**Hand-over after the visit: small soccer humanoid**

The customer is a university robotics group that builds and repairs its own robots. They want a kid-size walking humanoid for soccer research, nominally 600 mm tall. Volume is three a year. Price matters moderately: this is a middle-priced research tool, not a showpiece.

What it has to do:
- Walk in any direction, turn on the spot, kick, and get up from its front and its back. The hands only push, with up to 0.15 kg at each tip.
- Find the ball, the goals and other players all round at the same moment, without turning, and up to 10 degrees above the horizon. All computing is on board.
- Play for 25 minutes on a charge, at about 55 W on average. Their chargers are for three-cell packs, 11.1 V.

Limits:
- At most 700 mm high with the legs straight, for their travel case.
- At most 4 kg, so that one person can catch it.

What it meets:
- A test gantry with two cords, one at each shoulder. Catching a fall can put 105 N on each cord, straight up.
- A 12 V, 3 A mains adapter for work at the bench.

Use and care:
- Dry indoor halls with carpet, up to 30 °C.
- It will fall often. A fall from standing should cost no more than a screw to tighten.
- One action must stop every joint while the computer keeps running.
- The pack is changed between halves without tools, and the computer must stay up meanwhile.
- Students do the repairs. Any joint drive should come out with screwdrivers and hex keys.

Processes and suppliers are open.

**Design reasoning**

**What the legs must carry**

I allow 3.15 kg as a budget, but my sum link by link comes nearer 3.6 kg, so I size for 3.6 kg, or 35 N. Walking any way and turning needs six joints a leg. Three more in each arm let it balance and push itself up. That makes eighteen.

The hardest lasting load is hip roll on one leg. With loaded hands and both arms held alike, about 3.15 kg hangs 47 mm beside that axis: 3.15 × 9.81 × 0.047 = 1.45 N m. A common 41 × 21 × 37 bus servo with 4.7 N m at stall lasts at 1.6 N m. The lighter 2 N m version lasts at 0.7, so it goes only into the arms.

The other axes, by the same kind of sum:
- Knee, thigh level, on two legs: 35 × 0.060 / 2 = 1.05 N m. On one leg it is 2.1, for moments only.
- Ankle pitch, standing, needs no more than tips the robot over its toe: 35 × 0.077 = 2.7 N m, also brief. Ankle roll, over the sole's edge: 35 × 0.0375 = 1.3.
- Hip pitch, trunk level while getting up: about 2 N m each, for a second or two.
- Hip yaw, scrubbing a loaded foot round on carpet: 35 × 0.6 × 0.04 = 0.84 N m, against 1.2 lasting from a low servo 26 high.
- Shoulder pitch and roll, arm level with 0.15 kg at 206 mm: 0.47 N m, against 1.2 and 0.7. Elbow: 0.25 against 0.7.

**Seeing all round**

A camera on a pan and tilt neck needs two more servos and still looks one way at a time. I stand the camera upright in the chest, looking into a hyperbolic mirror 50 across, held by a clear tube. The mirror's outer focus lies in the lens. Its rim looks 15 degrees up, and the cap's lower edge trims that to 13. A black needle on the axis stops light that crosses the tube from reflecting off the far wall. The price is a tall head standing on its lens.

**One joint, repeated**

Each servo drives its link directly. At fourteen joints, two cheeks 46 apart straddle the servo. One takes the horn, and the other a 4 × 8 × 3 flanged bearing on a shoulder screw, so both carry load. The screw leaves 0.5 mm of float, more than the 0.3 mm that a bend strays, so only the horn sets the fork along its axis. Shoulder pitch does without a second cheek: its servo's own bearings carry the light arm.

At three robots a year, tooling is out. Printed nylon is tempting, but a cheek as stiff as 2 mm aluminium would be about 7 mm thick, and every fork 10 mm wider. I use 2 mm 5052-H32, laser-cut, bent and anodised black. Seats and horn holes come from one jig after bending, so that they agree.

Leg horns hold by friction. Four M2 screws of class 12.9 clamp 1.1 kN each: 4 × 1100 × 0.008 × 0.15 = 5.3 N m, above stall.

The horn drives one cheek only, so the fork's base is twisted. Bare, a strip 19 × 2 would see 3 × 4.7 / (0.019 × 0.002²) = 185 MPa in shear, where 5052 yields at about 111. So thigh and ankle forks get a 4 mm 6061 brace in the base. My estimate near the bend is then 160 MPa against a yield of 193, still to be tested. The elbow's fork sees 65 MPa at 2 N m and goes without. With shoulder pitch stalled as well, the shoulder's fork takes 2 + 3.6 × 28 / 48 = 4.1 N m. Bare, it would come to about 130 MPa, over that shear yield, so it gets the same brace. Near its bend that leaves about 160 × 4.1 / 4.7 × 19 / 23 = 115 MPa. The servo's ear turns within 19 mm of the axis, and the brace and its screw heads stay 20 away. I want that fork tested too.

**Hip, shank and foot**

I put hip roll first, then yaw, then pitch. The roll servos then screw straight between the pelvis plate and the bulkhead, which the torso needs anyway. Yaw first would need a torso floor to hang its bearings from. My order puts roll and pitch 82 mm apart, which the walking software must handle.

Yaw has no fork. Two 6800 bearings, 8.5 mm apart in a turned housing, keep bending off the servo: 1.45 / 0.0085 = 170 N each, or 550 N with hip roll stalled and 780 N with hip pitch stalled too, against a static rating of about 800 N, so the fall tests must include these bearings. A circlip carries the leg when the foot lifts.

The shank joins two parallel axes 92 apart, so two flat plates and a cross bar do it without a bend. Dowel pins carry yaw torque through that joint. Pinned pieces are drilled and reamed together and kept as marked sets.

The foot is milled from 6061, 75 × 127 × 6 and pocketed, with a rubber sole and toe bumper. Foot centres are 76 apart, which leaves 1 mm between the feet.

**Torso, power and leads**

Bulkhead, pelvis plate, side plates, top plate and back cover form a screwed box 126 wide. A milled block behind the camera is screwed to the top plate and to the bulkhead, down to where the battery shelf braces it, so both share a knock on the head. A PC/104 computer and the power board stand behind the bulkhead, and the controller stands across the lower chest.

All eighteen servos stalled take 10 × 3.6 + 2 × 2.8 + 2 × 2.5 + 4 × 1.8 = 53.8 A. The 2.2 Ah, 30 C pack could give 66 A, and its protection board passes 60. Two servo rails have a 30 A fuse each, and each servo has its own fused, latched socket. One switch turns both rails off. Logic is fed separately, from the pack or the bench inlet.

The pack slides out to the right, past the arm swung back, through a door with two thumb screws. Its strap and lead tie also open by hand.

Leg leads run down the outside with a loop at each joint, tied on torso, thigh and shank with releasable ties. The knee's lead enters through a slot in the thigh fork, so the folding shank misses it.

**Building it**

Bearings are pressed into bare cheeks on the bench. The torso grows on its bulkhead: hip roll servos, pelvis plate, shelf, camera, sides, shoulders, top. Each leg is built from the hip fork down and hung on its horn. Then come head, electronics, cover, pack, arms and leads.

**Check against the brief**

- Height: met, 602 mm standing with bent knees and 608 with straight legs, against 700 at most, which leaves 92 for the hoop. A contest with a hard 600 limit would refuse it.
- Mass, 4 kg: to be weighed. My sum is about 3.6 kg, over my own budget, and the head's hoop, the second camera and the thicker leg forks come on top. They may take 0.2 kg, not all of the 0.4 that is left: 38 mm from the hip roll axis, they add 0.2 × 9.81 × 0.038 = 0.07 N m to its 1.45, against 1.6 lasting. So that servo's heat is to be tested too.
- 0.15 kg a hand: met at shoulder and elbow, with the arm level. On one leg, a single arm held out on the far side brings hip roll to 1.45 + 0.07 + 0.47 = 2.0 N m, so that pose is for moments only.
- Sight to 10 degrees up: missed at the picture's long sides, which lie nearest its middle. The cap allows 13, but an 8 mm lens on a 1/3 inch sensor, focused this close, crops them to about 9. A slightly shorter lens must be chosen, and tested. The mirror's base hides the floor within about 580 × 26 / 60 = 250 mm of the head's axis, so a ball at the toes is out of sight, and that need is missed. Torso and arms hide more at the sides and behind. A small second camera in the chest must watch the toes; its view past the controller's leads and a free USB port are still to be checked. A question for the group: may the software go by memory for a ball that close on the other sides?
- Computing on board: the 500 MHz PC/104 card and the controller do it all; whether the card keeps up with the picture is to be tested.
- 25 minutes: 24.4 Wh / 55 W = 26.6 minutes, or 24.4 / 56 = 26.1 with about a watt for the second camera. That takes 96% of a fresh pack's charge, and the controller sits the robot down at 10.2 V, so it is to be tested. If it falls short, a larger pack must go in. The three cells suit their chargers.
- Gantry, 105 N a cord: met. The steel lug's eye sees 105 / (2 × 3.5 × 2) = 7.5 MPa, where 304 yields at about 205, and two M2.5 screws take 53 N each, through the shoulder servo's ear into the side plate.
- Walking, kicking and getting up: to be tested. Hips fold 125 degrees forward and knees 130.
- Stop: open. One switch cuts all eighteen drives and leaves the computer on, but the joints then give way.
- Bench supply and pack change without tools: met, but the mains adapter feeds only the electronics, about 13 of its 36 W, not the joints, and the computer stays up during the change only with it plugged in.
- Halls at 30 °C: the back is vented; board temperatures to be tested.
- Falls: to be tested when the arms swing out in time. Missed when they don't, because nothing guards the head. A light hoop round the cap must take that blow, on posts that run down onto the side plates, since the 2 mm top plate alone would bend; its strength is to be worked out, and its posts will hide thin strips of the picture. Either way, a fall that stalls yaw together with hip roll or pitch may bend the hip fork, at 218 MPa, or the thigh fork, at 272, against a yield of 193, and that would be a miss too.
- Drives out with screwdrivers and hex keys: met. Fourteen come free by their screws, four of them once a glued bumper is peeled off. Their fixed leads run under releasable ties, since plain ones would have to be cut and renewed. Hip roll needs the pelvis plate and legs off. Hip yaw needs its leg off and the hip pitch servo out of its cradle, and it is pressed into its hub. So that it needs no drift, the hub's lower end is tapped M4. An M3 × 8 grub screw goes into the spline's own thread, and an M4 × 25 screw behind it pushes the spline out. I pack both screws with the robot.
- Price: not costed; parts and machining must be priced before release.

There are no brakes, so the robot folds when the rails go off, and the gantry is needed. A question for the group: does that count as stopped in play? If not, the joints need brakes.

Other trade-offs I accept: with 1 mm between the feet, a leg turns or rolls inward only after the other has made room. A spare pinned piece means a whole set. The hip fork has no brace, so the yaw housing's flange must stiffen its base. With hip yaw stalled too, at a reach of 45 and with cheeks 48 apart, the base takes 4.7 + 3.6 × 45 / 48 = 8.1 N m, or 3 × 8.1 / (0.024 × 0.002²) = 253 MPa where it is bare. A round flange would stop about 4 mm short of each bend, so two lugs, 16 wide and 3 thick, reach both and are screwed down near their ends. Sheet and lug together resist twist with (24 × 2³ + 16 × 3³) / 3 = 208 mm⁴, so the lug sees 8100 × 3 / 208 = 117 MPa, where 6061 yields in shear at about 159, and the sheet sees 78. The bend itself, scaled from the thigh's estimate, still comes to 160 × 8.1 / 4.7 × 19 / 24 = 218 MPa, over its yield of 193, so a fall that stalls both servos may bend that fork. Likewise the thigh's comes to 160 × (4.7 + 3.6 × 44 / 48) / 4.7 = 272 MPa, and the ankle's to about 190. All three need thicker sheet, and then a test with yaw stalled as well. The shoulder's fork needs only the test, with its pitch servo stalled.

The model below has none of these yet: the head's hoop, the second camera, the shorter lens and the thicker leg forks. I hold back its release for all four, and until the forks' bends have proved themselves.

design.py (build123d, millimetres) builds the pieces and their assembly, and ends with product, the parts list, where each made piece names the folder of its shop programs. Part 1 of 4:

FILE: design.py
"""Kid-size soccer humanoid: eighteen bus servos in black sheet brackets, and a camera that looks up into an all-round mirror."""
import math
from itertools import combinations

from build123d import *


# ---- Sheet and holes
SHEET, BEND_R, CORNER_R, WINDOW_R = 2, 2, 2, 4
CLEAR = {2: 2.2, 2.5: 2.9, 3: 3.4, 4: 4.5}  # clearance drills, ISO 273
PITCH = {2: 0.4, 2.5: 0.45, 3: 0.5, 4: 0.7}  # ISO metric coarse
PRESS_HOLE, STUD_HOLE, STUD_L = 4.2, 3, 8  # drilled for self-clinching nuts, standoffs and studs
FLANGE, FLANGE_HOLE = 16, 10.5  # a box flange and its row of screws, from the outer face
PLAY = 0.2  # round a servo case in its window
BEND_PLAY = 0.3  # what bending strays by: a bracket that slides over or between other parts is so much slacker, and its screws draw it up
PIN_D = 2.5  # dowel pins ISO 2338
PIN_PRESS, PIN_SLIP, PIN_ROW = PIN_D - 0.01, PIN_D + 0.02, 7  # their reamed holes, and their place in a horn pattern
# Pieces that share pins are screwed up square as a marked set. The pins' holes are drilled and reamed through the set, and the slip holes are then opened
PINNED_SETS = [("Hip fork", "Yaw housing"), ("Thigh fork", "Thigh brace", "Servo cradle"), ("Shank plate", "Cross bar"), ("Ankle fork", "Ankle brace", "Servo cradle")]

# ---- Slim bus servo: Z is the output axis, 0 midway between the cheeks of a fork, X runs to the far end of the case
SPAN = 46  # inside width of a fork, 1 more than the servo from its boss to its horn's pilot
HORN_FACE = SPAN / 2
CHEEK = HORN_FACE + SHEET
CASE_NEAR, CASE_FAR, CASE_W, CASE_BACK, CASE_TOP = -10.5, 30.5, 21, -19, 18
CASE_MID = (CASE_NEAR + CASE_FAR) / 2
CASE_SEAMS = (-12, 8)
EAR_L, EAR_W, EAR_T, EAR_TOP, EAR_PITCH, ROW = 54, 18, 3, 14, 48, 5  # standard servo ears, holes 48 x 10
TAB_FACE = EAR_TOP + BEND_PLAY + SHEET  # of a bracket that the servo slides into
EAR_X = (CASE_MID - EAR_PITCH / 2, CASE_MID + EAR_PITCH / 2)
END_Z, BOOT_Z = (-15.5, 4.5), -5.5  # screws and the lead's boot in the end faces
BACK_X = 22  # screws in the back of the case
HORN_D, HORN_T, HORN_CIRCLE, PILOT_D, PILOT_H, PILOT_LEAD = 22, 3, 16, 7.95, 0.9, 0.2  # medium horn, 4 x M2 on a 16 circle
HORN_SPOTS = [(HORN_CIRCLE / 2 * u, HORN_CIRCLE / 2 * v) for u, v in ((1, 0), (0, 1), (-1, 0), (0, -1))]
SQUARE = [(HORN_CIRCLE / 2 * u / math.sqrt(2), HORN_CIRCLE / 2 * v / math.sqrt(2)) for u in (-1, 1) for v in (-1, 1)]  # the same, turned by 45 degrees
IDLER_BORE, IDLER_D, IDLER_W, IDLER_RIM, IDLER_RIM_W, IDLER_RACE = 4, 8, 3, 9.2, 0.6, 5  # flanged ball bearing MF84ZZ
IDLER_SEAT = IDLER_D - 0.01  # reamed N7: a press fit for the bearing, a slip fit for the horn's pilot
AXLE_D, AXLE_L, AXLE_THREAD, AXLE_NECK, AXLE_HEAD = 3.98, 5, 5, (2.2, 1), (7, 2)  # shoulder screw 4 f9 x 5, M3, on which the idler runs
IDLER_FLOAT = 0.5  # under its head: more than a fork strays by, so that the horn alone sets the fork along the axis
BOSS_D, BOSS_FACE, BOSS_TAP = 8, AXLE_L - IDLER_FLOAT - IDLER_RIM_W - CHEEK, 7  # idler boss: a fork passes it with its bearing in
BOOT_D, BOOT_OUT, BOOT_Y = 5, 1, 2  # a moulded boot grips the servo's own lead; it is off centre, so that the leads of facing servos pass each other
CASE_CHAMFER, EAR_CHAMFER = 1, 0.6  # they lead the case into its bracket

# ---- Shoulder servo, in the same frame
BIG_NEAR, BIG_FAR, BIG_W, BIG_BACK, BIG_BAND = -19, 23, 32, -22, (-18, -6)
BIG_EAR, BIG_EAR_Z, BIG_EAR_HOLE, BIG_ROW, BIG_BOOT_Z, BIG_SEAMS = 8, -4, 4.5, 8, 9, (2, 12)
BIG_SPOTS = [(x, y) for x in (BIG_NEAR - BIG_EAR_HOLE, BIG_FAR + BIG_EAR_HOLE) for y in (-BIG_ROW, BIG_ROW)]

# ---- Hip yaw: Z points down from the top face of the low servo
LOW_H, LOW_BOSS_D, LOW_BOSS_H, LOW_BOOT_Z = 26, 14.8, 1.5, -12
LOW_SPOTS = [(x, y) for x in (20, 27) for y in (-7, 7)]
SPLINE_D, SPLINE_ROOT, SPLINE_TEETH, SPLINE_L, SPLINE_DEEP, SPLINE_GRIP = 5.9, 5.4, 25, 4, 4.5, 0.03  # 25T servo spline, tight in its hub
YAW_BORE, YAW_OUT, YAW_W, YAW_RACE, YAW_SHIELD = 10, 19, 5, 12.9, 16  # two ball bearings 6800
YAW_SEAT, YAW_JOURNAL = YAW_OUT - 0.01, YAW_BORE + 0.01  # N7 and m6
YAW_LEVELS, YAW_LAND_D = (2.5, 11), 17  # the bearings stand back to back on a land
HOUSING_D, HOUSING_H, HOUSING_RIM_D, HOUSING_RIM_H, HOUSING_GROOVE_D, HOUSING_GROOVE = 23, YAW_LEVELS[1] + YAW_W, 34, 3, 21, (9, 11)
HOUSING_CIRCLE = 28.4
HOUSING_LUG = (8, 12, 21)  # half its width, and from and to: two lugs carry the flange to both bends of the hip fork, whose base they stiffen
HOUSING_SPOTS = [(u * 5, v * 17.5) for u in (-1, 1) for v in (-1, 1)]
HOUSING_PINS = [(0, v * HOUSING_CIRCLE / 2) for v in (-1, 1)]
HUB_H, HUB_STEP_D, HUB_STEP_H, HUB_SPIGOT_D, HUB_SPIGOT_H, HUB_RIM_D, HUB_RIM_H = 4.5, 12.5, 0.5, 8.8, 1.5, 34, 1.5
HUB_L = HOUSING_H + HUB_STEP_H + HUB_H
HUB_JACK = (4, 8)  # M4 thread in the hub's lower end, and its depth
HUB_END, HUB_SOCKET, HUB_MOUTH = 0.4, 6, 6.2  # the hub stays clear of the servo's shoulder, so that its own bearings take the weight
CLIP_GROOVE, CLIP_SLOT, CLIP_T, CLIP_BACK, CLIP_LUG, CLIP_LUG_W, CLIP_GAP, CLIP_EYE = 9.6, 1.1, 1, 1.8, 3.3, 3, 2.4, 1.5  # circlip DIN 471 10 x 1
LEAD_IN, EDGE_BREAK = 0.3, 0.3
TAP_DEPTH, TAP_DRILL_DEPTH = 5, 6.5  # blind M2 holes

# ---- Legs
LEG_X = 38
HIP_REACH, HIP_NOSE, HIP_HALF, HIP_TAB, HIP_TAB_R = 46, 11, 12, 32.5, 3
HIP_HOLES, ANKLE_HOLES = ([(x, y) for y in (-6, 6)] for x in (36, 15.5))  # tapped M2, for a lead's clip
P_CLIP_T, P_CLIP_W, P_CLIP_REACH, P_CLIP_END, ANKLE_CLIP_TILT = 0.8, 5, 8.5, 11, 15  # nylon P-clip, from its lead to its screw and to its end
CRADLE_BASE, CRADLE_Z, CRADLE_HOLE, CRADLE_PORT, CRADLE_SLOT = 15, (-19.5, 10), 9, 11.5, 6
THIGH, SHANK, HIP_ANGLE = 60, 92, 20
SHANK_ANGLE = math.degrees(math.asin(THIGH * math.sin(math.radians(HIP_ANGLE)) / SHANK))  # the ankle stands under the hip
NOSE, THIGH_HALF, FORK_REACH = 11.5, 9.5, 28
BRACE_T, BRACE_L, BRACE_SCREW, BRACE_EDGE = 4, 41.5, 18, 3  # a plate in the base of a thigh, ankle or shoulder fork takes the twist of the horn's cheek
BAR_AT, BAR_W, BAR_H, BAR_ROW, BAR_HOLE_X = 50, 10, 5, 2.5, 5
BAR_END_W, BAR_END_L, BAR_BLEND, BAR_PIN_ROW, BAR_PIN_IN, BAR_PIN_DEEP = 20, 7, 3, 7.5, 4, 5.5  # two pins in each end carry the yaw torque in shear
BAR_SPOTS, BAR_PINS = ([(BAR_AT, y) for y in (-row, row)] for row in (BAR_ROW, BAR_PIN_ROW))
THIGH_SLOT_AT, THIGH_SLOT = (26, 0), (21, 8)  # the knee's lead goes in here, so that the shank's plates fold past it
SHANK_SLOT_AT, SHANK_SLOT, SHANK_HOLE_AT, SHANK_HOLE = (66, 0), (20, 9), (33, -1), 7  # lightening
SHANK_RELIEF = (18, 15, 10)  # centre and radius of the scallop that lets the knee fold
GUARD_W, GUARD_T, GUARD_R, GUARD_SLOT, GUARD_SINK, GUARD_SINK_D = 41, 7, 3, 5, 3, 4.5
GUARD_SLOT_X, GUARD_SPOTS = (EAR_TOP - EAR_T - 0.5, EAR_TOP + 0.5), [(x, y) for x in END_Z for y in (-ROW, ROW)]
BUTTON_D, BUTTON_TIP, BUTTON_H = 10, 8.4, 5  # the green rubber bumpers
TIE_W, TIE_T, TIE_HEAD, TIE_MARGIN, THIGH_TIE, SHANK_TIE = 2.5, 1, (3.6, 4.7, 5), 1, (20, -7), (65, 8)  # cable ties round a rail that is a margin wider than their leads
ANKLE_AHEAD = 10  # the roll servo lies ahead of the pitch axis
SOLE_T, FOOT_T, FOOT_W, TOE_Y, HEEL_Y, FOOT_R = 2, 6, 75, -77, 50, 2  # the heel keeps it standing on a slope of 10 degrees
FOOT_RIM, FOOT_KEEL, FOOT_POCKET_DEEP, FOOT_POCKET_R = 3, 17, 4.5, 5
FOOT_IN = FOOT_W / 2 - FOOT_RIM
FOOT_POCKETS = {"toe": ((-FOOT_IN, FOOT_IN), (-55, -29)), "heel": ((-FOOT_IN, FOOT_IN), (14, HEEL_Y - FOOT_RIM)), "right": ((-FOOT_IN, -FOOT_KEEL), (-26, 11)), "left": ((FOOT_KEEL, FOOT_IN), (-26, 11)),
                "keel": ((-7, 7), (-26, 11)), "tip": ((-20, 20), (-73, -59))}  # the last two lie under the brackets
FOOT_SPOTS = [(x, y) for x in (-12, 12) for y in (-15, 0)]
TOE_SPOTS = [(x, -64.5) for x in (-25, 25)]
TOE_H, TOE_FOOT, TOE_W, BUMPER_T, BUMPER_LIFT, BUMPER_R = 18, 19, 73, 8, 0.5, 1
FOOT_TOP = SOLE_T + FOOT_T
ANKLE_ROLL_Z = FOOT_TOP + CRADLE_BASE
ANKLE_Z = ANKLE_ROLL_Z + FORK_REACH + CRADLE_BASE
KNEE_Y, KNEE_Z = -THIGH * math.sin(math.radians(HIP_ANGLE)), ANKLE_Z + SHANK * math.cos(math.radians(SHANK_ANGLE))
HIP_Z = KNEE_Z + THIGH * math.cos(math.radians(HIP_ANGLE))
PELVIS_Z = HIP_Z + CRADLE_BASE + HUB_L + HIP_REACH

# ---- Torso: heights count from the hip roll axes
HALF, TORSO_FRONT, TORSO_BACK, TORSO_LOW, TORSO_TOP = 63, -14, 64, 14, 156
INSIDE = HALF - SHEET
PELVIS_Y, BULKHEAD_Y = -EAR_TOP - SHEET, -CASE_BACK  # front faces
PELVIS_LOW, PELVIS_TOP, RELIEF = -14, 56, 3
WALL_TOP = TORSO_TOP - SHEET - BEND_R
PELVIS_ROWS, BULKHEAD_ROWS, COVER_ROWS = (22, 48), (22, 100, 144), (44, 135)  # screws in the sides
TOP_SPOTS = [(x, y) for x in (FLANGE_HOLE - HALF, HALF - FLANGE_HOLE) for y in (-4, 52)]
FASCIA_Y, FASCIA_LOW, PANEL_X, PANEL_LOW = -18, 143, 43, 92
CHEST_SPOTS = [(x, 148) for x in (-51, 51)]
SIDE_WINDOWS = (((35.5, 47.5), (32, 60)), ((37, 47), (92, 146)), ((-6, 16), (28, 42)))  # the arm's plugs, and lightening
LOOM_Y, TAIL_LOW, TAIL_W, TAIL_END, TAIL_NECK = 40, -2, 14, 49.5, (51.5, 56)  # the leg's loom is tied under a tail of the side plate, and leaves over its bend
ARM_TIE, TIE_SLOT = (41.5, 82), (2, 6)  # the arm's leads are tied between two slots
SIDE_TIE_Y, SIDE_PORT, COVER_NOTCH = 6, (43.5, 22), (53, 32)  # the leads from the front are tied under the lower window, and enter the back by a grommet
PACK_ROOM, JAMB_FRONT, JAMB_Z = 1.5, -31, (50, 98)  # round the pack, which slides out through the right side
DOOR_Y, DOOR_Z, DOOR_ROW, DOOR_FRONT = (JAMB_FRONT, 35), (56, 80), 68, -26  # the pack's leads pass over its door
PACK_LEADS = (-24.5, 84.5)  # where they are tied to the jamb
PAD, PAD_Z, THUMB_L = (26, 18, 12), 70, 8  # foam at each end of the pack, and the door's thumb screws
PELVIS_WINDOW, CLAMP_AT = ((-20, 12), (31, 49)), (-12, 26)  # the pack's leads are clamped behind the controller, and pass through above the clamp
CLAMP_HALF, CLAMP_PITCH, CLAMP_RIB = (21, 6, 3.2), 15, (3.2, 2)  # two such halves; the bore and the width of the rib that bites into the insulation
BULKHEAD_WINDOWS = (((14, 44), (22, 43)), ((19, 48), (78, 106)))  # on each side
BULKHEAD_VENT, FEED_Z = ((20, 48), (112, 138)), 44  # lightening, and the grommet of the pack's leads
BULKHEAD_FOOT, BULKHEAD_NOTCH = 9, 9  # the hip leads lie in the notch
TOP_WINDOW, NECK_ROOM, NECK_ROOM_R = ((-42, 42), (38, 56)), 1.5, 6  # leads and warm air
VENT, VENT_PITCH, VENT_COUNT = (50, 9), (54, 13), (2, 10)
SEAT_R = 1  # in the corners of a window that seats something
SHOULDER_Z = 118
SHELF_Z, SHELF_HALF, SHELF_FRONT, SHELF_X = 60, 60, -25, (-30, 30)
SHELF_GAP, SHELF_WINDOWS = 18.5, (((-48, -26), (-14, 2)), ((26, 48), (-14, 2)))  # half the gap in its flange, and lightening
PACK, PACK_R, PACK_X, PACK_Y = (102, 28, 28), 2, -1, -2
STRAP_X, STRAP_W, STRAP_T, STRAP_SLOT = -9, 15, 1.2, (17, 3)
POST_D, POST_L, POST_UP, POST_DOWN = 6, 25, (-55.5, -20.5), (54.5, -19.5)  # spare posts
CAMERA, CAMERA_Y, CAMERA_TOP = (34, 34, 38), -11, 149
BLOCK_W, BLOCK_T, BLOCK_BORE, BLOCK_Z = 30, BULKHEAD_Y - CAMERA_Y - CAMERA[1] / 2, 16, CAMERA_TOP - CAMERA[2] / 2
BLOCK_TOP, BLOCK_PAD, BLOCK_LOW, SPINE_T = TORSO_TOP - BLOCK_Z, -15, -68, 5  # it reaches from the top plate down to the shelf, which take a knock on the head between them
SPINE_SPOTS, BLOCK_TOPS, BLOCK_TAP = [(x, -63) for x in (-10, 10)], [(x, BLOCK_T / 2) for x in (-10, 10)], 8
BLOCK_SPOTS = [(x, y) for x in (-10, 10) for y in (-10, 10)]
CAMERA_SCREWS, CAMERA_LAMP = [(0, -5), (14, -33)], (6, -6)
READER, READER_X, READER_Z, READER_ROWS = (20, 40, 50), -28.5, 124, (-12, 12)
USB_NOSE, USB_BODY, USB_GRIP = (7, 3, 5), ((-6, 14), 11, 7), 0.04  # angled mini-B plug
HEADER, HEADER_NOSE, HEADER_OUT, HEADER_SPOTS = (6, 14, 6), (4, 12, 4), 4, [(-26, -8), (-39, -8)]  # five-pole USB headers under the computer
SPEAKER_D, SPEAKER_T, SPEAKER_MAGNET, SPEAKER_AT = 20, 4, 10, (32, 106)
TILT, TILT_AT, TILT_ROWS = (26, 36, 24), (35, 14), (-12, 12)
RADIO, RADIO_AT = (15, 12, 38), (-26, 8)
LUG_HALF, LUG_EDGE, LUG_NECK, LUG_EYE, LUG_EYE_D, LUG_R = 12, 4, 13, 19, 9, 8
PC_SIZE, PC_Z, PC_STAND, PC_PINS = (90.2, 95.9), 104, 18, 10.5  # PC/104 card: it stands 16 clear for its stack-through pins
PC_SPOTS = [(-40, -42.9), (40, -42.9), (-36.2, 42.9), (37.5, 42.9)]  # PC/104 holes, seen from the parts' side
BOARD_T, BOARD_R, BOARD_HOLE = 1.6, 2, 3.2
CONTROL_X, CONTROL_H, CONTROL_Z, CONTROL_STAND = (-56, 47), 40, 36, 16
CONTROL_SPOTS = [(-50, -15), (-27, 15), (19, 15), (19, -15)]
SWITCH_SPOTS, GYRO_SPOTS = [(-46, 14), (3, 14)], [(36, 10), (36, -10)]  # logic and servos; roll and pitch
SWITCH, SWITCH_BUSH, SWITCH_LEVER, SWITCH_TILT = (7.5, 11, 8), 5, 17, 12
GYRO, GYRO_LIFT, ROLL_SENSOR, PITCH_SENSOR = 18, 4, (7, 7), (12, 7)
POWER_X, POWER_H, POWER_Z, POWER_STAND = (-56, 56), 40, 35, 16  # under the back cover
POWER_SPOTS = [(side * x, y) for side in (-1, 1) for x, y in ((27, 16), (51, -15.5))]
SOCKET_PITCH, SOCKET_PINS, SOCKET_FLOOR, PEG_INSET, PEG_HOLE = 7.2, 2.5, 5.5, 3.2, 1.7  # Nano-Fit 2 x 2 sockets, one for each servo
LEG_COLUMNS, ARM_ROWS = [SOCKET_PITCH * (k + 0.5) for k in range(6)], [1.6 + SOCKET_PITCH * k for k in range(3)]
PLUG, PLUG_NOSE, PLUG_HIGH, PLUG_GAP = (7, 6, 6), (SOCKET_FLOOR, 4.2, 5), LOOM_Y - BULKHEAD_Y - POWER_STAND - BOARD_T, 0.2  # what stands out of a socket, and in it
PEGS = [spot for side in (-1, 1) for k in (-0.5, 0.5) for spot in
        [(side * x + k * SOCKET_PINS, PEG_INSET - POWER_H / 2) for x in LEG_COLUMNS] + [(side * (POWER_X[1] - PEG_INSET), y + k * SOCKET_PINS) for y in ARM_ROWS]]
POWER_SOCKETS = {"plus": (0, 13), "minus": (0, 5), "bench": (35, 14.5), "link": (-35, 10.2), "left tap": (-50.5, -7), "right tap": (50.5, -7)}
CONTROL_SOCKETS = {"computer": (-46, 1), "link": (-8.2, 3), "tilt": (19, 2), "speaker": (9, -7), "service": (-3, -15), "hip tap": (18.3, -6)}
MAIN, LEAD, THIN, FLAT, CORE = 4, 3, 2, 1.4, 1.2  # leads; FLAT is the thickness of a four-core ribbon
MAIN_HOLE = 3.75  # plated, for a pack lead's bared end
BIG_PLUG, BENCH_PLUG, SMALL_PLUG = (46, 14, 11), (46, 15, 9), (18, 10, 6)

# ---- Arms
SHOULDER_X = HALF - BIG_EAR_Z + HORN_FACE + FORK_REACH
UPPER_ARM, ARM_ANGLE, ELBOW_OUT = 76, 16, {1: 5, -1: 0}
FRAME_BACK, FRAME_TAB, FRAME_EDGE, FRAME_TAPER = 44, 14, -9, (-3, 9)
FRAME_PORT, FRAME_HOLE, FRAME_HOLE_AT = 12, 7, (14, -8)  # for the leads, and lightening
GROMMET_BORE, GROMMET_D, GROMMET_LIP = 8, 16, 2  # in the frame's port
FRAME_EARS = [(x, y) for x in (EAR_X[1], UPPER_ARM - EAR_X[1]) for y in (-ROW, ROW)]
FRAME_BACKS = [(x, y) for x in (BACK_X, UPPER_ARM - BACK_X) for y in (-ROW, ROW)]
WRIST_L, WRIST_W, WRIST_DEEP, WRIST_AHEAD, WRIST_WINDOW, WRIST_R = 52, 20, 30, 5, (9, 46, 14), 3.5
WRIST_SPOTS = [(4, -5), (4, 5), (49, -10), (49, 10)]
WRIST_TOPS = [(0, y, z - WRIST_AHEAD) for y, z in SQUARE]
BLADE_L, BLADE_W, BLADE_TIP, TIP_R = 102, 32, 12, 3
FINGER_L, FINGER_TIP, FINGER_BLEND = 69, 22, 10
FINGER_WINDOWS = (((11, 25), 10), ((29, 43), 10), ((53, 58), 7), ((61, 66), 7))  # from and to, and half the width

# ---- Head: heights count from the top of the camera
NECK_D, NECK_H, C_MOUNT, C_PITCH, C_LENGTH, C_DEEP = 28, 12, 25.4, 0.794, 3.8, 4.2  # CS mount, 1 inch x 32
RING_D, RING_H, LENS_D, LENS_H, LENS_SEAMS = 33, 5, 36, 29, (9, 27)  # the ring makes up the flange distance, from CS 12.526 to C 17.526
FILTER, FILTER_PITCH, FILTER_L = 30.5, 0.5, 4  # filter thread M30.5 x 0.5
BARREL_D, BARREL_H, BARREL_BORE, BASE_D, BASE_H, BASE_BORE = 40, 20, 26, 52, 11, 36
THREAD_RELIEF, THREAD_CHAMFER, BASE_CHAMFER, BASE_CONE = (1.5, 29.4), 0.4, 1, (3, 8)
TUBE_LOW_D, TUBE_TOP_D, TUBE_H, TUBE_WALL, TUBE_SEAT, GLUE_GAP = 49, 55, 80, 2, 8, 0.1
CAP_OUT, CAP_HIGH, CAP_SEAT, CAP_CHAMFER = 58, 11, 5, 3
MIRROR_D, MIRROR_RIM, MIRROR_FLAT, MIRROR_VIEW = 50, 5, 6, math.radians(15)  # its rim looks so far above the horizon
LENS_PUPIL = 10  # behind the lens's front; the mirror is a hyperboloid whose outer focus lies there
MIRROR_REACH = LENS_PUPIL + BARREL_H + BASE_H - TUBE_SEAT + TUBE_H - MIRROR_RIM
MIRROR_A = (math.hypot(MIRROR_D / 2, MIRROR_REACH) - MIRROR_D / 2 / math.cos(MIRROR_VIEW)) / 2
MIRROR_C = (MIRROR_REACH - MIRROR_D / 2 * math.tan(MIRROR_VIEW)) / 2
MIRROR_B = math.sqrt(MIRROR_C**2 - MIRROR_A**2)
MIRROR_HOLLOW = [(21, 0), (21, -4), (10, -13)]  # keeps the head light
NEEDLE_COLLAR, NEEDLE_NECK, NEEDLE_ROOT, NEEDLE_TIP, NEEDLE_L, NEEDLE_TAP = (5, 9), 2, 3, 1.5, 44, 5.5
ROD_L, ROD_IN = 34, 4.5
EYE_D, EYE_T, EYE_Z, EYE_ANGLE, PUPIL_D, PUPIL_DROP, PUPIL_DEEP = 17.5, 3, 19, 29.5, 9, 1.5, 0.8

X, Y, Z = Vector(1, 0, 0), Vector(0, 1, 0), Vector(0, 0, 1)
STANDING, HANGING = (Align.CENTER, Align.CENTER, Align.MIN), (Align.CENTER, Align.CENTER, Align.MAX)
CUT, KEEP = Mode.SUBTRACT, Mode.INTERSECT


# ---------------------------------------------------------------- features
def on(points, out):
    """Places on a face that looks toward out."""
    return [Plane(point, z_dir=out).location for point in points]


def level(spots, z):
    return [(x, y, z) for x, y in spots]


def upright(spots, y, lift=0):
    return [(x, y, z + lift) for x, z in spots]


def sideways(spots, x):
    return [(x, y, z) for y, z in spots]


def holes(points, out, d, depth=SHEET):
    with Locations(*on(points, out)):
        Cylinder(d / 2, depth, align=HANGING, mode=CUT)


def tapped(points, out, d=2, depth=TAP_DEPTH, drilled=TAP_DRILL_DEPTH):
    holes(points, out, d, depth)
    holes(points, out, d - PITCH[d], drilled)


def lead_in(points, out, d):
    with Locations(*on(points, out)):
        Cone(d / 2, d / 2 + LEAD_IN, LEAD_IN, align=HANGING, mode=CUT)


def block(xs, ys, zs, mode=Mode.ADD):
    with Locations((sum(xs) / 2, sum(ys) / 2, sum(zs) / 2)):
        Box(abs(xs[1] - xs[0]), abs(ys[1] - ys[0]), abs(zs[1] - zs[0]), mode=mode)


def pad(plane, us, vs, r):
    """A rounded rectangle between two pairs of edges."""
    with BuildSketch(plane) as outline:
        with Locations((sum(us) / 2, sum(vs) / 2)):
            RectangleRounded(abs(us[1] - us[0]), abs(vs[1] - vs[0]), r)
    return outline.sketch


def window(plane, us, vs, r=WINDOW_R):
    extrude(pad(plane, us, vs, r), SHEET, both=True, mode=CUT)


def contour(plane, corners):
    """A polygon; a corner (u, v, r) is rounded."""
    with BuildSketch(plane) as outline:
        with BuildLine():
            Polyline(*[c[:2] for c in corners], close=True)
        make_face()
        for u, v, r in (c for c in corners if len(c) == 3):
            fillet(outline.vertices().sort_by_distance((u, v, 0))[0], r)
    return outline.sketch


def both_sides(half):
    """A half outline and its image across the first axis."""
    return half + [(c[0], -c[1], *c[2:]) for c in reversed(half)]


def folded(plane, *corners):
    """The section of a bent sheet whose outer face turns left at each corner."""
    runs = [(Vector(b) - Vector(a)).normalized() for a, b in zip(corners, corners[1:])]
    lefts = [Vector(), *(Z.cross(run) * SHEET for run in runs), Vector()]
    inner = [Vector(c) + a + b for c, a, b in zip(corners, lefts, lefts[1:])]
    outside = [corners[0], *((*c, BEND_R + SHEET) for c in corners[1:-1]), corners[-1]]
    inside = [(c.X, c.Y, BEND_R) if 0 < k < len(inner) - 1 else (c.X, c.Y) for k, c in enumerate(inner)]
    return contour(plane, outside + inside[::-1])


def turned(*profile):
    """Revolves (radius, height) corners about Z."""
    revolve(contour(Plane.XZ, list(profile)), Axis.Z)


def spline(grow=0.0):
    step = 2 * math.pi / SPLINE_TEETH
    return [((d + grow) / 2 * math.cos(step * (k + t)), (d + grow) / 2 * math.sin(step * (k + t))) for k in range(SPLINE_TEETH) for d, t in ((SPLINE_D, 0), (SPLINE_ROOT, 0.5))]


def front(y):
    """The upright plane at y, with x across and z up."""
    return Plane.XZ.offset(-y)


def boot(x, z):
    with Locations(*on([(x, BOOT_Y, z)], X)):
        Cylinder(BOOT_D / 2, BOOT_OUT, align=STANDING)


def socket(at, out, size):
    """The pocket that takes a plug's nose."""
    with Locations(Plane(at, X, out)):
        Box(*size, align=HANGING, mode=CUT)


def seams(xs, width, levels):
    for z in levels:
        with BuildSketch(Plane.XY.offset(z)) as groove:
            with Locations((sum(xs) / 2, 0)):
                Rectangle(xs[1] - xs[0] + 1, width + 1)
                RectangleRounded(xs[1] - xs[0] - 0.6, width - 0.6, 1.7, mode=CUT)
        extrude(groove.sketch, 0.2, both=True, mode=CUT)


# ---------------------------------------------------------------- bought: servos and bearings
END_SPOTS = [(y, z) for y in (-ROW, ROW) for z in END_Z]
EAR_SPOTS = [(x, y) for x in EAR_X for y in (-ROW, ROW)]
BACK_SPOTS = [(BACK_X, y) for y in (-ROW, ROW)]
ACROSS = (-CASE_W / 2, CASE_W / 2)


def make_servo_case():
    with BuildPart() as case:
        extrude(pad(Plane.XY.offset(CASE_BACK), (CASE_NEAR, CASE_FAR), ACROSS, 2), CASE_TOP - CASE_BACK)
        chamfer(case.edges().filter_by(Plane.XY), CASE_CHAMFER)
        with BuildPart() as ears:
            extrude(pad(Plane.XY.offset(EAR_TOP), (CASE_MID - EAR_L / 2, CASE_MID + EAR_L / 2), (-EAR_W / 2, EAR_W / 2), 2), -EAR_T)
            chamfer(ears.edges().group_by(Axis.Z)[-1], EAR_CHAMFER)
        seams((CASE_NEAR, CASE_FAR), CASE_W, CASE_SEAMS)
        turned((0, CASE_BACK), (BOSS_D / 2 - 0.05, CASE_BACK), (BOSS_D / 2 - 0.05, BOSS_FACE + LEAD_IN), (BOSS_D / 2 - 0.05 - LEAD_IN, BOSS_FACE), (0, BOSS_FACE))
        holes([(0, 0, CASE_TOP)], Z, 6.05, 6)  # output bearing
        holes([(0, 0, BOSS_FACE)], -Z, 3, BOSS_TAP)
        holes(level(EAR_SPOTS, EAR_TOP), Z, 2.5, EAR_T)
        holes(level(BACK_SPOTS, CASE_BACK), -Z, 2, TAP_DEPTH)
        holes(sideways(END_SPOTS, CASE_NEAR), -X, 2, TAP_DEPTH)
        holes(sideways(END_SPOTS, CASE_FAR), X, 2, TAP_DEPTH)
        boot(CASE_FAR, BOOT_Z)
    return case.part


def make_servo_horn():
    low, top = HORN_FACE - HORN_T, HORN_FACE + PILOT_H
    with BuildPart() as horn:
        turned((0, CASE_TOP - 5.9), (3, CASE_TOP - 5.9), (3, CASE_TOP + 0.1), (5, CASE_TOP + 0.1), (5, low), (HORN_D / 2, low), (HORN_D / 2, HORN_FACE), (PILOT_D / 2, HORN_FACE),
               (PILOT_D / 2, top - PILOT_LEAD), (PILOT_D / 2 - PILOT_LEAD, top), (3, top), (3, top - 1.5), (2.6, top - 1.5), (2.2, top - 0.2), (0, top - 0.2))  # with its centre screw
        block((-1.4, 1.4), (-0.3, 0.3), (top - 1.4, top), CUT)
        block((-0.3, 0.3), (-1.4, 1.4), (top - 1.4, top), CUT)
        holes(level(HORN_SPOTS, HORN_FACE), Z, 2, HORN_T)
    return horn.part


def band_ring(mode, more):
    with BuildSketch(Plane.XY.offset(BIG_BAND[0])) as ring:
        with Locations(((BIG_NEAR + BIG_FAR) / 2, 0)):
            RectangleRounded(BIG_FAR - BIG_NEAR + more, BIG_W + more, 2)
            RectangleRounded(BIG_FAR - BIG_NEAR - 4, BIG_W - 4, 1, mode=CUT)
    extrude(ring.sketch, BIG_BAND[1] - BIG_BAND[0], mode=mode)


def make_shoulder_servo_case():
    across = (-BIG_W / 2, BIG_W / 2)
    with BuildPart() as case:
        extrude(pad(Plane.XY.offset(BIG_BACK), (BIG_NEAR, BIG_FAR), across, 2), CASE_TOP - BIG_BACK)
        chamfer(case.edges().group_by(Axis.Z)[-1], 2.5, 1.5)
        extrude(pad(Plane.XY.offset(BIG_EAR_Z), (BIG_NEAR - BIG_EAR, BIG_FAR + BIG_EAR), (-LUG_HALF, LUG_HALF), 2), EAR_T)
        seams((BIG_NEAR, BIG_FAR), BIG_W, BIG_SEAMS)
        band_ring(CUT, 1)
        holes([(0, 0, CASE_TOP)], Z, 6.05, 6)
        holes(level(BIG_SPOTS, BIG_EAR_Z), -Z, CLEAR[2.5], EAR_T)
        boot(BIG_FAR, BIG_BOOT_Z)
    return case.part


def make_shoulder_servo_band():
    """The aluminium middle case, which cools the motor."""
    with BuildPart() as band:
        band_ring(Mode.ADD, 0)
        seams((BIG_NEAR, BIG_FAR), BIG_W, [BIG_BAND[0] + 3 * k for k in (1, 2, 3)])
    return band.part


def make_yaw_servo_case():
    with BuildPart() as case:
        extrude(pad(Plane.XY, (CASE_NEAR, CASE_FAR), ACROSS, 2), -LOW_H)
        seams((CASE_NEAR, CASE_FAR), CASE_W, (-5, -21))
        Cylinder(LOW_BOSS_D / 2, LOW_BOSS_H, align=STANDING)
        holes([(0, 0, LOW_BOSS_H)], Z, 8.05, 6)
        holes(level(LOW_SPOTS, 0), Z, 2, TAP_DEPTH)
        boot(CASE_FAR, LOW_BOOT_Z)
    return case.part


def make_yaw_servo_output():
    with BuildPart() as output:
        turned((0, LOW_BOSS_H - 5.9), (4, LOW_BOSS_H - 5.9), (4, LOW_BOSS_H + 0.1), (4.75, LOW_BOSS_H + 0.1), (4.75, SHEET), (0, SHEET))
        extrude(contour(Plane.XY.offset(SHEET), spline(SPLINE_GRIP)), SPLINE_L)
        holes([(0, 0, SHEET + SPLINE_L)], Z, 3, 7)  # a long screw through the hub draws the spline in, and is taken out again
    return output.part


def make_idler_inner():
    with BuildPart() as ring:
        turned((IDLER_BORE / 2, 0), (IDLER_RACE / 2, 0), (IDLER_RACE / 2, IDLER_W), (IDLER_BORE / 2, IDLER_W))
    return ring.part


def make_idler_outer():
    race, shield, neck = IDLER_RACE / 2 + 0.03, IDLER_D / 2 - 0.6, IDLER_W - IDLER_RIM_W
    with BuildPart() as ring:
        turned((race, 0.3), (shield, 0.3), (shield, 0), (IDLER_D / 2 - 0.15, 0), (IDLER_D / 2, 0.15), (IDLER_D / 2, neck), (IDLER_RIM / 2, neck), (IDLER_RIM / 2, IDLER_W), (shield, IDLER_W), (shield, IDLER_W - 0.3), (race, IDLER_W - 0.3))
    return ring.part


def make_yaw_bearing_inner():
    with BuildPart() as ring:
        turned((YAW_BORE / 2, 0.3), (YAW_BORE / 2 + 0.3, 0), (YAW_RACE / 2, 0), (YAW_RACE / 2, YAW_W), (YAW_BORE / 2 + 0.3, YAW_W), (YAW_BORE / 2, YAW_W - 0.3))
    return ring.part


def make_yaw_bearing_outer():
    race, shield = YAW_RACE / 2 + 0.03, YAW_SHIELD / 2
    with BuildPart() as ring:
        turned((race, 0.3), (shield, 0.3), (shield, 0), (YAW_OUT / 2 - 0.3, 0), (YAW_OUT / 2, 0.3), (YAW_OUT / 2, YAW_W - 0.3), (YAW_OUT / 2 - 0.3, YAW_W), (shield, YAW_W), (shield, YAW_W - 0.3), (race, YAW_W - 0.3))
    return ring.part


# ---------------------------------------------------------------- bought: fasteners
def make_pan_screw(d, length):
    head, high = {2: (4, 1.6), 2.5: (5, 2.1), 3: (5.6, 2.4)}[d]
    with BuildPart() as screw:
        turned((0, -length), (0.38 * d, -length), (d / 2, 0.12 * d - length), (d / 2, 0), (head / 2, 0), (head / 2, 0.45 * high), (0.3 * head, high), (0, high))
        block((-0.27 * head, 0.27 * head), (-0.12 * d, 0.12 * d), (0.4 * high, high), CUT)
        block((-0.12 * d, 0.12 * d), (-0.27 * head, 0.27 * head), (0.4 * high, high), CUT)
    return screw.part


def make_cap_screw(d, length):
    head, key = {2: (3.8, 1.5)}[d]
    with BuildPart() as screw:
        turned((0, -length), (0.38 * d, -length), (d / 2, 0.12 * d - length), (d / 2, 0), (head / 2, 0), (head / 2, 0.9 * d), (head / 2 - 0.08 * d, d), (0, d))
        with BuildSketch(Plane.XY.offset(d)):
            RegularPolygon(key / 2, 6, major_radius=False)
        extrude(amount=-0.55 * d, mode=CUT)
    return screw.part


def make_button_screw(d, length):
    head, high, key = {2.5: (4.7, 1.4, 1.5), 3: (5.7, 1.65, 2)}[d]
    with BuildPart() as screw:
        turned((0, -length), (0.38 * d, -length), (d / 2, 0.12 * d - length), (d / 2, 0), (head / 2, 0), (head / 2, 0.25 * high), (0.4 * head, 0.65 * high), (0.24 * head, high), (0, high))
        with BuildSketch(Plane.XY.offset(high)):
            RegularPolygon(key / 2, 6, major_radius=False)
        extrude(amount=-0.65 * high, mode=CUT)
    return screw.part


def make_shoulder_screw():
    """Its shoulder seats on Z = 0."""
    (neck, relief), (head, high) = AXLE_NECK, AXLE_HEAD
    top = AXLE_L + high
    with BuildPart() as screw:
        turned((0, -AXLE_THREAD), (1.15, -AXLE_THREAD), (1.5, 0.35 - AXLE_THREAD), (1.5, -relief), (neck / 2, -relief), (neck / 2, 0), (AXLE_D / 2 - 0.1, 0), (AXLE_D / 2, 0.1), (AXLE_D / 2, AXLE_L), (head / 2, AXLE_L), (head / 2, top, 0.6), (0, top))
        with BuildSketch(Plane.XY.offset(top)):
            RegularPolygon(1, 6, major_radius=False)
        extrude(amount=-1.5, mode=CUT)
    return screw.part


def make_nut(d):
    flats, high = {2: (4, 1.6), 3: (5.5, 2.4)}[d]
    with BuildPart() as nut:
        with BuildSketch():
            RegularPolygon(flats / 2, 6, major_radius=False)
            Circle(d / 2, mode=CUT)
        extrude(amount=high)
    return nut.part


def make_clinch_nut(d):
    with BuildPart() as nut:
        turned((d / 2, -0.9), (PRESS_HOLE / 2, -0.9), (PRESS_HOLE / 2, 0), (3.15, 0), (3.15, 1.5), (d / 2, 1.5))
    return nut.part


def make_thumb_screw():
    with BuildPart() as screw:
        turned((0, -THUMB_L), (1.15, -THUMB_L), (1.5, 0.35 - THUMB_L), (1.5, 0), (3, 0), (3, 5), (6, 5), (6, 7.5), (0, 7.5))
        knurl(12, 5, 7.5, 18)
    return screw.part


def make_pin(length):
    with BuildPart() as pin:
        Cylinder(PIN_D / 2, length, align=STANDING)
        chamfer(pin.edges().filter_by(GeomType.CIRCLE), PIN_D / 10)
    return pin.part


def make_spacer(d, length):
    """Tapped M3 right through."""
    with BuildPart() as spacer:
        turned((1.5, 0), (d / 2, 0), (d / 2, length), (1.5, length))
    return spacer.part


def make_rod():
    with BuildPart() as rod:
        Cylinder(1.5, ROD_L, align=HANGING)
        chamfer(rod.edges().filter_by(GeomType.CIRCLE), 0.35)
    return rod.part


def make_stud():
    with BuildPart() as stud:
        Cylinder(STUD_HOLE / 2, STUD_L, align=STANDING)
        chamfer(stud.edges().sort_by(Axis.Z)[-1], 0.35)
    return stud.part


def make_circlip():
    inner, across = CLIP_GROOVE / 2, (CLIP_GAP + CLIP_LUG_W) / 2
    down = math.sqrt((inner + CLIP_LUG - CLIP_EYE) ** 2 - across**2)
    with BuildPart() as ring:
        with BuildSketch():
            with Locations((0, 0.2 * CLIP_BACK)):
                Circle(inner + 0.8 * CLIP_BACK)
            with Locations((-across, -0.6 * inner), (across, -0.6 * inner)):
                Rectangle(CLIP_LUG_W, inner + CLIP_LUG, align=(Align.CENTER, Align.MAX))
            Circle(inner + CLIP_LUG, mode=KEEP)
            Circle(inner, mode=CUT)
            Rectangle(CLIP_GAP, inner + 2 * CLIP_LUG, align=(Align.CENTER, Align.MAX), mode=CUT)
            with Locations((-across, -down), (across, -down)):
                Circle(CLIP_EYE / 2, mode=CUT)
        extrude(amount=CLIP_T)
    return ring.part


def make_green_bumper():
    with BuildPart() as bumper:
        turned((0, 0), (BUTTON_D / 2, 0), (BUTTON_TIP / 2, -BUTTON_H), (0, -BUTTON_H))
    return bumper.part


def make_grommet():
    """The sheet's outer face lies on Z = 0."""
    bore, rim, groove, low = GROMMET_BORE / 2, GROMMET_D / 2, FRAME_PORT / 2, -SHEET - GROMMET_LIP
    inner, outer = 0.2 * GROMMET_LIP, 0.4 * GROMMET_LIP
    with BuildPart() as grommet:
        turned((bore, low, inner), (rim, low, outer), (rim, -SHEET, outer), (groove, -SHEET), (groove, 0), (rim, 0, outer), (rim, GROMMET_LIP, outer), (bore, GROMMET_LIP, inner))
    return grommet.part


def rail_width(columns, d=LEAD):
    return columns * d + TIE_MARGIN


def make_cable_tie(columns, layers, d):
    """Drawn tight round a rail of sheet under Z = 0 and the leads that run over it along Y."""
    half, wide, high = rail_width(columns, d) / 2, columns * d / 2, layers * d
    loop = contour(Plane.XZ, [(-half, -SHEET), (half, -SHEET), (half, 0), (wide, high, LEAD / 2), (-wide, high, LEAD / 2), (-half, 0)])
    with BuildPart() as tie:
        extrude(offset(loop, TIE_T, mode=Mode.PRIVATE), TIE_W / 2, both=True)
        block((TIE_T - half - TIE_HEAD[0], TIE_T - half), (-TIE_HEAD[1] / 2, TIE_HEAD[1] / 2), (0, TIE_HEAD[2]))
        extrude(loop, TIE_HEAD[1], both=True, mode=CUT)
    return tie.part


def make_bundle_tie(bore):
    """Drawn round leads that run along Z."""
    with BuildPart() as tie:
        Cylinder(bore / 2 + TIE_T, TIE_W)
        block((bore / 2, bore / 2 + TIE_HEAD[0]), (-TIE_T, TIE_HEAD[2] - TIE_T), (-TIE_HEAD[1] / 2, TIE_HEAD[1] / 2))
        Cylinder(bore / 2, TIE_W, mode=CUT)
    return tie.part


def make_p_clip():
    """Drawn closed: its lower leg lies on Z = 0, and the lead runs along Y."""
    r = LEAD / 2 + P_CLIP_T
    with BuildPart() as clip:
        with BuildSketch(Plane.XZ):
            with Locations((0, r)):
                Circle(r)
            Rectangle(P_CLIP_END, 2 * P_CLIP_T, align=(Align.MIN, Align.MIN))
            with Locations((0, r)):
                Circle(LEAD / 2, mode=CUT)
        extrude(amount=P_CLIP_W / 2, both=True)
        holes([(P_CLIP_REACH, 0, 2 * P_CLIP_T)], Z, CLEAR[2], 2 * P_CLIP_T)
    return clip.part


def make_clamp_half():
    """The halves meet on Z = 0, and the two leads run between them along Y."""
    (length, wide, high), (bore, rib) = CLAMP_HALF, CLAMP_RIB
    with BuildPart() as half:
        extrude(pad(Plane.XY, (-length / 2, length / 2), (-wide / 2, wide / 2), CORNER_R), high)
        for y, deep, d in ((-wide / 2, wide, bore), (-wide / 2, (wide - rib) / 2, MAIN), (rib / 2, (wide - rib) / 2, MAIN)):
            with BuildSketch(front(y)):
                SlotCenterToCenter(MAIN, d)
            extrude(amount=-deep, mode=CUT)
        holes([(x, 0, high) for x in (-CLAMP_PITCH / 2, CLAMP_PITCH / 2)], Z, CLEAR[2.5], high)
    return half.part


# ---------------------------------------------------------------- forks: the joint's axis is Z, the base lies at X = reach
def fork(reach, nose, half):
    """Both cheeks have the horn's holes and a reamed seat, which takes the horn's pilot or the idler bearing. Holes and seats come from one jig, after bending."""
    extrude(folded(Plane.XZ, (-nose - 1, -CHEEK), (reach, -CHEEK), (reach, CHEEK), (-nose - 1, CHEEK)), max(nose, half) + 1, both=True)
    with BuildSketch() as cheek:
        Circle(nose)
        add(contour(Plane.XY, both_sides([(0, nose), *([(reach / 5, nose), (reach * 3 / 5, half)] if nose != half else []), (reach, half)])))
    extrude(cheek.sketch, CHEEK, both=True, mode=KEEP)
    holes([(0, 0, CHEEK)], Z, IDLER_SEAT, 2 * CHEEK)
    for side in (-1, 1):
        lead_in([(0, 0, side * CHEEK)], Z * side, IDLER_SEAT)
    holes(level(HORN_SPOTS, CHEEK), Z, CLEAR[2], 2 * CHEEK)


def make_hip_fork():
    with BuildPart() as part:
        fork(HIP_REACH, HIP_NOSE, HIP_HALF)
        extrude(contour(Plane.YZ.offset(HIP_REACH), both_sides([(0, HIP_HALF), (HIP_TAB, HIP_HALF, HIP_TAB_R)])), -SHEET, dir=X)  # the yaw servo's seat
        holes([(HIP_REACH, 0, 0)], X, LOW_BOSS_D + PLAY)
        holes(sideways(LOW_SPOTS + HOUSING_SPOTS, HIP_REACH), X, CLEAR[2])
        holes(sideways(HOUSING_PINS, HIP_REACH), X, PIN_SLIP)
        holes(level(HIP_HOLES, CHEEK), Z, 2, 2 * CHEEK)
    return part.part


# The base of a braced fork: its reach, half its width, the cradle's bolts and the cradle's pins
BASES = {"Thigh": (THIGH - CRADLE_BASE, THIGH_HALF, SQUARE, [(0, z) for z in (-PIN_ROW, PIN_ROW)]),
         "Ankle": (FORK_REACH, NOSE, [(y, z - ANKLE_AHEAD) for y, z in SQUARE], [(y, -ANKLE_AHEAD) for y in (-PIN_ROW, PIN_ROW)]),
         "Shoulder": (FORK_REACH, NOSE, SQUARE, [])}  # bolted to a horn instead, whose pilot centres it


def brace_screws(half):
    return [(side * (half - BRACE_EDGE), BRACE_SCREW) for side in (-1, 1)]


def braced_fork(link):
    reach, half, bolts, pins = BASES[link]
    fork(reach, NOSE, half)
    holes(sideways(bolts + brace_screws(half), reach), X, CLEAR[2])
    holes(sideways(pins, reach), X, PIN_SLIP)


def make_brace(link):
    """In its fork's frame, with the face that lies on the base at X = 0."""
    _, half, bolts, pins = BASES[link]
    with BuildPart() as part:
        extrude(pad(Plane.YZ, (-half, half), (-BRACE_L / 2, BRACE_L / 2), SEAT_R), -BRACE_T)
        for spots, d in ((bolts, CLEAR[2]), (pins, PIN_PRESS), (brace_screws(half), 2)):
            if spots:
                holes(sideways(spots, 0), X, d, BRACE_T)
    return part.part


def make_thigh_fork():
    with BuildPart() as part:
        braced_fork("Thigh")
        with BuildSketch():
            with Locations(THIGH_SLOT_AT):
                SlotOverall(*THIGH_SLOT)
        extrude(amount=CHEEK, both=True, mode=CUT)
    return part.part


def make_ankle_fork():
    with BuildPart() as part:
        braced_fork("Ankle")
        holes(level(ANKLE_HOLES, CHEEK), Z, 2)
    return part.part


def make_arm_fork():
    with BuildPart() as part:
        fork(FORK_REACH, NOSE, NOSE)
        holes([(FORK_REACH, 0, 0)], X, IDLER_D + PLAY)
        holes(sideways(SQUARE + brace_screws(NOSE), FORK_REACH), X, CLEAR[2])  # the elbow's fork has no brace
    return part.part


# ---------------------------------------------------------------- legs
def make_cradle():
    """Holds a pitch servo by its ends: it is bent up to 0.3 wide, and the screws draw it in. The base has the horn pattern twice, so that one piece serves left and right."""
    near, far, low = CASE_NEAR - SHEET, CASE_FAR + SHEET, -CASE_W / 2
    with BuildPart() as part:
        extrude(folded(Plane.XY.offset(CRADLE_Z[0]), (far, low), (far, CRADLE_BASE), (near, CRADLE_BASE), (near, low)), CRADLE_Z[1] - CRADLE_Z[0], dir=Z)
        fillet(part.edges().filter_by(Axis.X).group_by(Axis.Y)[0], CORNER_R)
        holes(sideways(END_SPOTS, far), X, CLEAR[2], far - near)
        holes([(far, 0, BOOT_Z)], X, CRADLE_PORT, far - near)  # the lead passes at one end, a bumper at the other
        block((near, far), (low, 0), (BOOT_Z - CRADLE_SLOT / 2, BOOT_Z + CRADLE_SLOT / 2), CUT)  # the lead slides in with its servo
        for x in (0, 2 * CASE_MID):
            holes([(x, CRADLE_BASE, 0)], Y, CRADLE_HOLE)
            holes([(x + u, CRADLE_BASE, v) for u, v in SQUARE], Y, CLEAR[2])
            holes([(x, CRADLE_BASE, z) for z in (-PIN_ROW, PIN_ROW)], Y, PIN_SLIP)
    return part.part

def make_yaw_housing():
    seat, body, land, (groove_from, groove_to) = YAW_SEAT / 2, HOUSING_D / 2, (YAW_LEVELS[0] + YAW_W, YAW_LEVELS[1]), HOUSING_GROOVE
    with BuildPart() as part:
        turned((seat + LEAD_IN, 0), (HOUSING_RIM_D / 2, 0), (HOUSING_RIM_D / 2, HOUSING_RIM_H), (body, HOUSING_RIM_H), (body, groove_from), (HOUSING_GROOVE_D / 2, groove_from), (HOUSING_GROOVE_D / 2, groove_to), (body, groove_to),
               (body, HOUSING_H - LEAD_IN), (body - LEAD_IN, HOUSING_H), (seat + LEAD_IN, HOUSING_H), (seat, HOUSING_H - LEAD_IN), (seat, land[1]), (YAW_LAND_D / 2, land[1]), (YAW_LAND_D / 2, land[0]), (seat, land[0]), (seat, LEAD_IN))
        half, near, far = HOUSING_LUG
        for v in (-1, 1):
            extrude(pad(Plane.XY, (-half, half), (v * near, v * far), CORNER_R), HOUSING_RIM_H)
        holes(level(HOUSING_SPOTS, HOUSING_RIM_H), Z, 2, HOUSING_RIM_H)  # tapped through
        holes(level(HOUSING_PINS, HOUSING_RIM_H), Z, PIN_PRESS, HOUSING_RIM_H)
    return part.part


def make_yaw_hub():
    journal, groove, body, end = YAW_JOURNAL / 2, YAW_LEVELS[0] - CLIP_SLOT, HUB_L - HUB_H, HUB_L + HUB_SPIGOT_H
    with BuildPart() as part:
        turned((0, HUB_END + HUB_MOUTH / 2), (HUB_MOUTH / 2, HUB_END), (journal - LEAD_IN, HUB_END), (journal, HUB_END + LEAD_IN), (journal, groove), (CLIP_GROOVE / 2, groove), (CLIP_GROOVE / 2, YAW_LEVELS[0]), (journal, YAW_LEVELS[0]),
               (journal, HOUSING_H), (HUB_STEP_D / 2, HOUSING_H), (HUB_STEP_D / 2, body), (HOUSING_D / 2 - LEAD_IN, body), (HOUSING_D / 2, body + LEAD_IN),
               (HOUSING_D / 2, HUB_L - HUB_RIM_H), (HUB_RIM_D / 2, HUB_L - HUB_RIM_H), (HUB_RIM_D / 2, HUB_L), (HUB_SPIGOT_D / 2, HUB_L), (HUB_SPIGOT_D / 2, end - LEAD_IN), (HUB_SPIGOT_D / 2 - LEAD_IN, end), (0, end))
        holes([(0, 0, 0)], -Z, SPLINE_ROOT, HUB_SOCKET)
        jack, deep = HUB_JACK
        holes([(0, 0, 0)], -Z, CLEAR[jack], end - deep)  # for the screw that draws the spline in
        holes([(0, 0, end)], Z, jack, deep)  # tapped, for the screw that pushes it out
        extrude(contour(Plane.XY, spline()), SPLINE_DEEP, mode=CUT)
        holes(level(SQUARE, HUB_L), Z, 2, HUB_H)  # tapped through
    return part.part


def make_knee_guard():
    """Z points away from the cradle, X lies along the knee's axis."""
    with BuildPart() as part:
        Box(GUARD_W, CASE_W, GUARD_T, align=STANDING)
        fillet(part.edges().filter_by(Axis.X).group_by(Axis.Z)[-1], GUARD_R)
        block(GUARD_SLOT_X, ACROSS, (0, GUARD_SLOT), CUT)  # room for the servo's ear
        holes(level(GUARD_SPOTS, GUARD_T), Z, CLEAR[2], GUARD_T)
        holes(level(GUARD_SPOTS, GUARD_T), Z, GUARD_SINK_D, GUARD_SINK)
    return part.part


def make_shank_plate():
    with BuildPart() as part:
        with BuildSketch():
            with Locations((SHANK / 2, 0)):
                SlotCenterToCenter(SHANK, 2 * NOSE)
            with Locations(SHANK_RELIEF[:2]):
                Circle(SHANK_RELIEF[2], mode=CUT)
            with Locations(SHANK_SLOT_AT):
                SlotOverall(*SHANK_SLOT, mode=CUT)
            with Locations(SHANK_HOLE_AT):
                Circle(SHANK_HOLE / 2, mode=CUT)
        extrude(amount=SHEET)
        for x in (0, SHANK):
            holes([(x, 0, SHEET)], Z, IDLER_SEAT)
            lead_in([(x, 0, SHEET)], Z, IDLER_SEAT)
            lead_in([(x, 0, 0)], -Z, IDLER_SEAT)
            holes([(x + u, v, SHEET) for u, v in HORN_SPOTS], Z, CLEAR[2])
        holes(level(BAR_SPOTS, SHEET), Z, CLEAR[2])
        holes(level(BAR_PINS, SHEET), Z, PIN_SLIP)
    return part.part


def cross_bar_blank(length):
    neck = SPAN / 2 - BAR_END_L
    half = [(length / 2, BAR_END_W / 2), (neck, BAR_END_W / 2, SEAT_R), (neck, BAR_W / 2, BAR_BLEND)]
    with BuildPart() as blank:
        extrude(contour(Plane.XY, both_sides(half + [(-c[0], *c[1:]) for c in reversed(half)])), BAR_H / 2, both=True)
        holes([(x, 0, BAR_H / 2) for x in (-BAR_HOLE_X, BAR_HOLE_X)], Z, CLEAR[2], BAR_H)  # spare
    return blank.part


def make_cross_bar():
    with BuildPart() as part:
        add(cross_bar_blank(SPAN))
        for end in (-1, 1):
            tapped([(end * SPAN / 2, y, 0) for y in (-BAR_ROW, BAR_ROW)], X * end)
            holes([(end * SPAN / 2, y, 0) for _, y in BAR_PINS], X * end, PIN_PRESS, BAR_PIN_DEEP)
    return part.part


def make_foot_bracket():
    """In the left roll servo's frame, with Y up: two tabs for the ears, and a rear wall that is slotted for the boss."""
    xs, base, top, gap = (CASE_MID - EAR_L / 2 - 0.5, CASE_MID + EAR_L / 2 + 0.5), -CRADLE_BASE, EAR_W / 2, (CASE_NEAR - PLAY, CASE_FAR + PLAY)
    rear, ahead = CASE_BACK - SHEET, TAB_FACE
    with BuildPart() as part:
        extrude(folded(Plane.YZ.offset(xs[0]), (top, ahead), (base, ahead), (base, rear), (top, rear)), xs[1] - xs[0], dir=X)
        fillet(part.edges().filter_by(Axis.Z).group_by(Axis.Y)[-1], CORNER_R)
        block(gap, (base, top), (EAR_TOP - BEND_R - 1, ahead), CUT)
        with BuildSketch(Plane.XY.offset(rear)):
            with Locations((0, top)):
                SlotCenterToCenter(2 * top, BOSS_D + PLAY, rotation=90)
        extrude(amount=SHEET, mode=CUT)
        holes(level(EAR_SPOTS, ahead), Z, CLEAR[2.5])
        holes(level(BACK_SPOTS, rear), -Z, CLEAR[2])
        holes([(x, base, -y - ANKLE_AHEAD) for x, y in FOOT_SPOTS], -Y, CLEAR[2.5])
    return part.part


def make_right_foot_bracket():
    with BuildPart() as part:
        mirror(make_foot_bracket(), Plane.XZ, mode=Mode.ADD)
    return part.part


def make_foot_plate():
    with BuildPart() as part:
        extrude(pad(Plane.XY, (-FOOT_W / 2, FOOT_W / 2), (TOE_Y, HEEL_Y), FOOT_R), FOOT_T)
        for xs, ys in FOOT_POCKETS.values():
            extrude(pad(Plane.XY.offset(FOOT_T), xs, ys, FOOT_POCKET_R), -FOOT_POCKET_DEEP, mode=CUT)
        holes(level(FOOT_SPOTS + TOE_SPOTS, FOOT_T), Z, 2.5, FOOT_T)
    return part.part


def make_sole():
    with BuildPart() as part:
        extrude(pad(Plane.XY, (-FOOT_W / 2, FOOT_W / 2), (TOE_Y, HEEL_Y), FOOT_R), SOLE_T)
    return part.part


def make_toe_bracket():
    with BuildPart() as part:
        extrude(folded(Plane.YZ, (0, TOE_H - FOOT_TOP + BUMPER_LIFT), (0, 0), (TOE_FOOT, 0)), TOE_W / 2, both=True)
        holes([(x, y - TOE_Y, SHEET) for x, y in TOE_SPOTS], Z, CLEAR[2.5])
    return part.part


def make_toe_bumper():
    with BuildPart() as part:
        extrude(pad(Plane.XY, (-FOOT_W / 2, FOOT_W / 2), (0, TOE_H), BUMPER_R), BUMPER_T)
    return part.part


# ---------------------------------------------------------------- arms
def make_upper_arm_frame():
    """Joins two servos end to end: a tab over their ears, a flange behind their backs."""
    mid, rear, ahead = UPPER_ARM / 2, CASE_BACK - SHEET, TAB_FACE
    with BuildPart() as part:
        extrude(folded(Plane.YZ, (FRAME_EDGE, rear), (CRADLE_BASE, rear), (CRADLE_BASE, ahead), (FRAME_EDGE, ahead)), UPPER_ARM, dir=X)
        side = [(FRAME_BACK / 2, rear), (FRAME_BACK / 2, FRAME_TAPER[0]), (FRAME_TAB / 2, FRAME_TAPER[1]), (FRAME_TAB / 2, ahead)]
        extrude(contour(Plane.XZ, [(mid + u, z) for u, z in side] + [(mid - u, z) for u, z in reversed(side)]), CRADLE_BASE, both=True, mode=KEEP)
        fillet(part.edges().filter_by(Axis.Z).group_by(Axis.Y)[0], CORNER_R)
        holes(level(FRAME_EARS, ahead), Z, CLEAR[2.5])
        holes(level(FRAME_BACKS, rear), -Z, CLEAR[2])
        holes([(mid, CRADLE_BASE, BOOT_Z)], Y, FRAME_PORT)
        holes([(mid + side * FRAME_HOLE_AT[0], CRADLE_BASE, FRAME_HOLE_AT[1]) for side in (-1, 1)], Y, FRAME_HOLE)
    return part.part
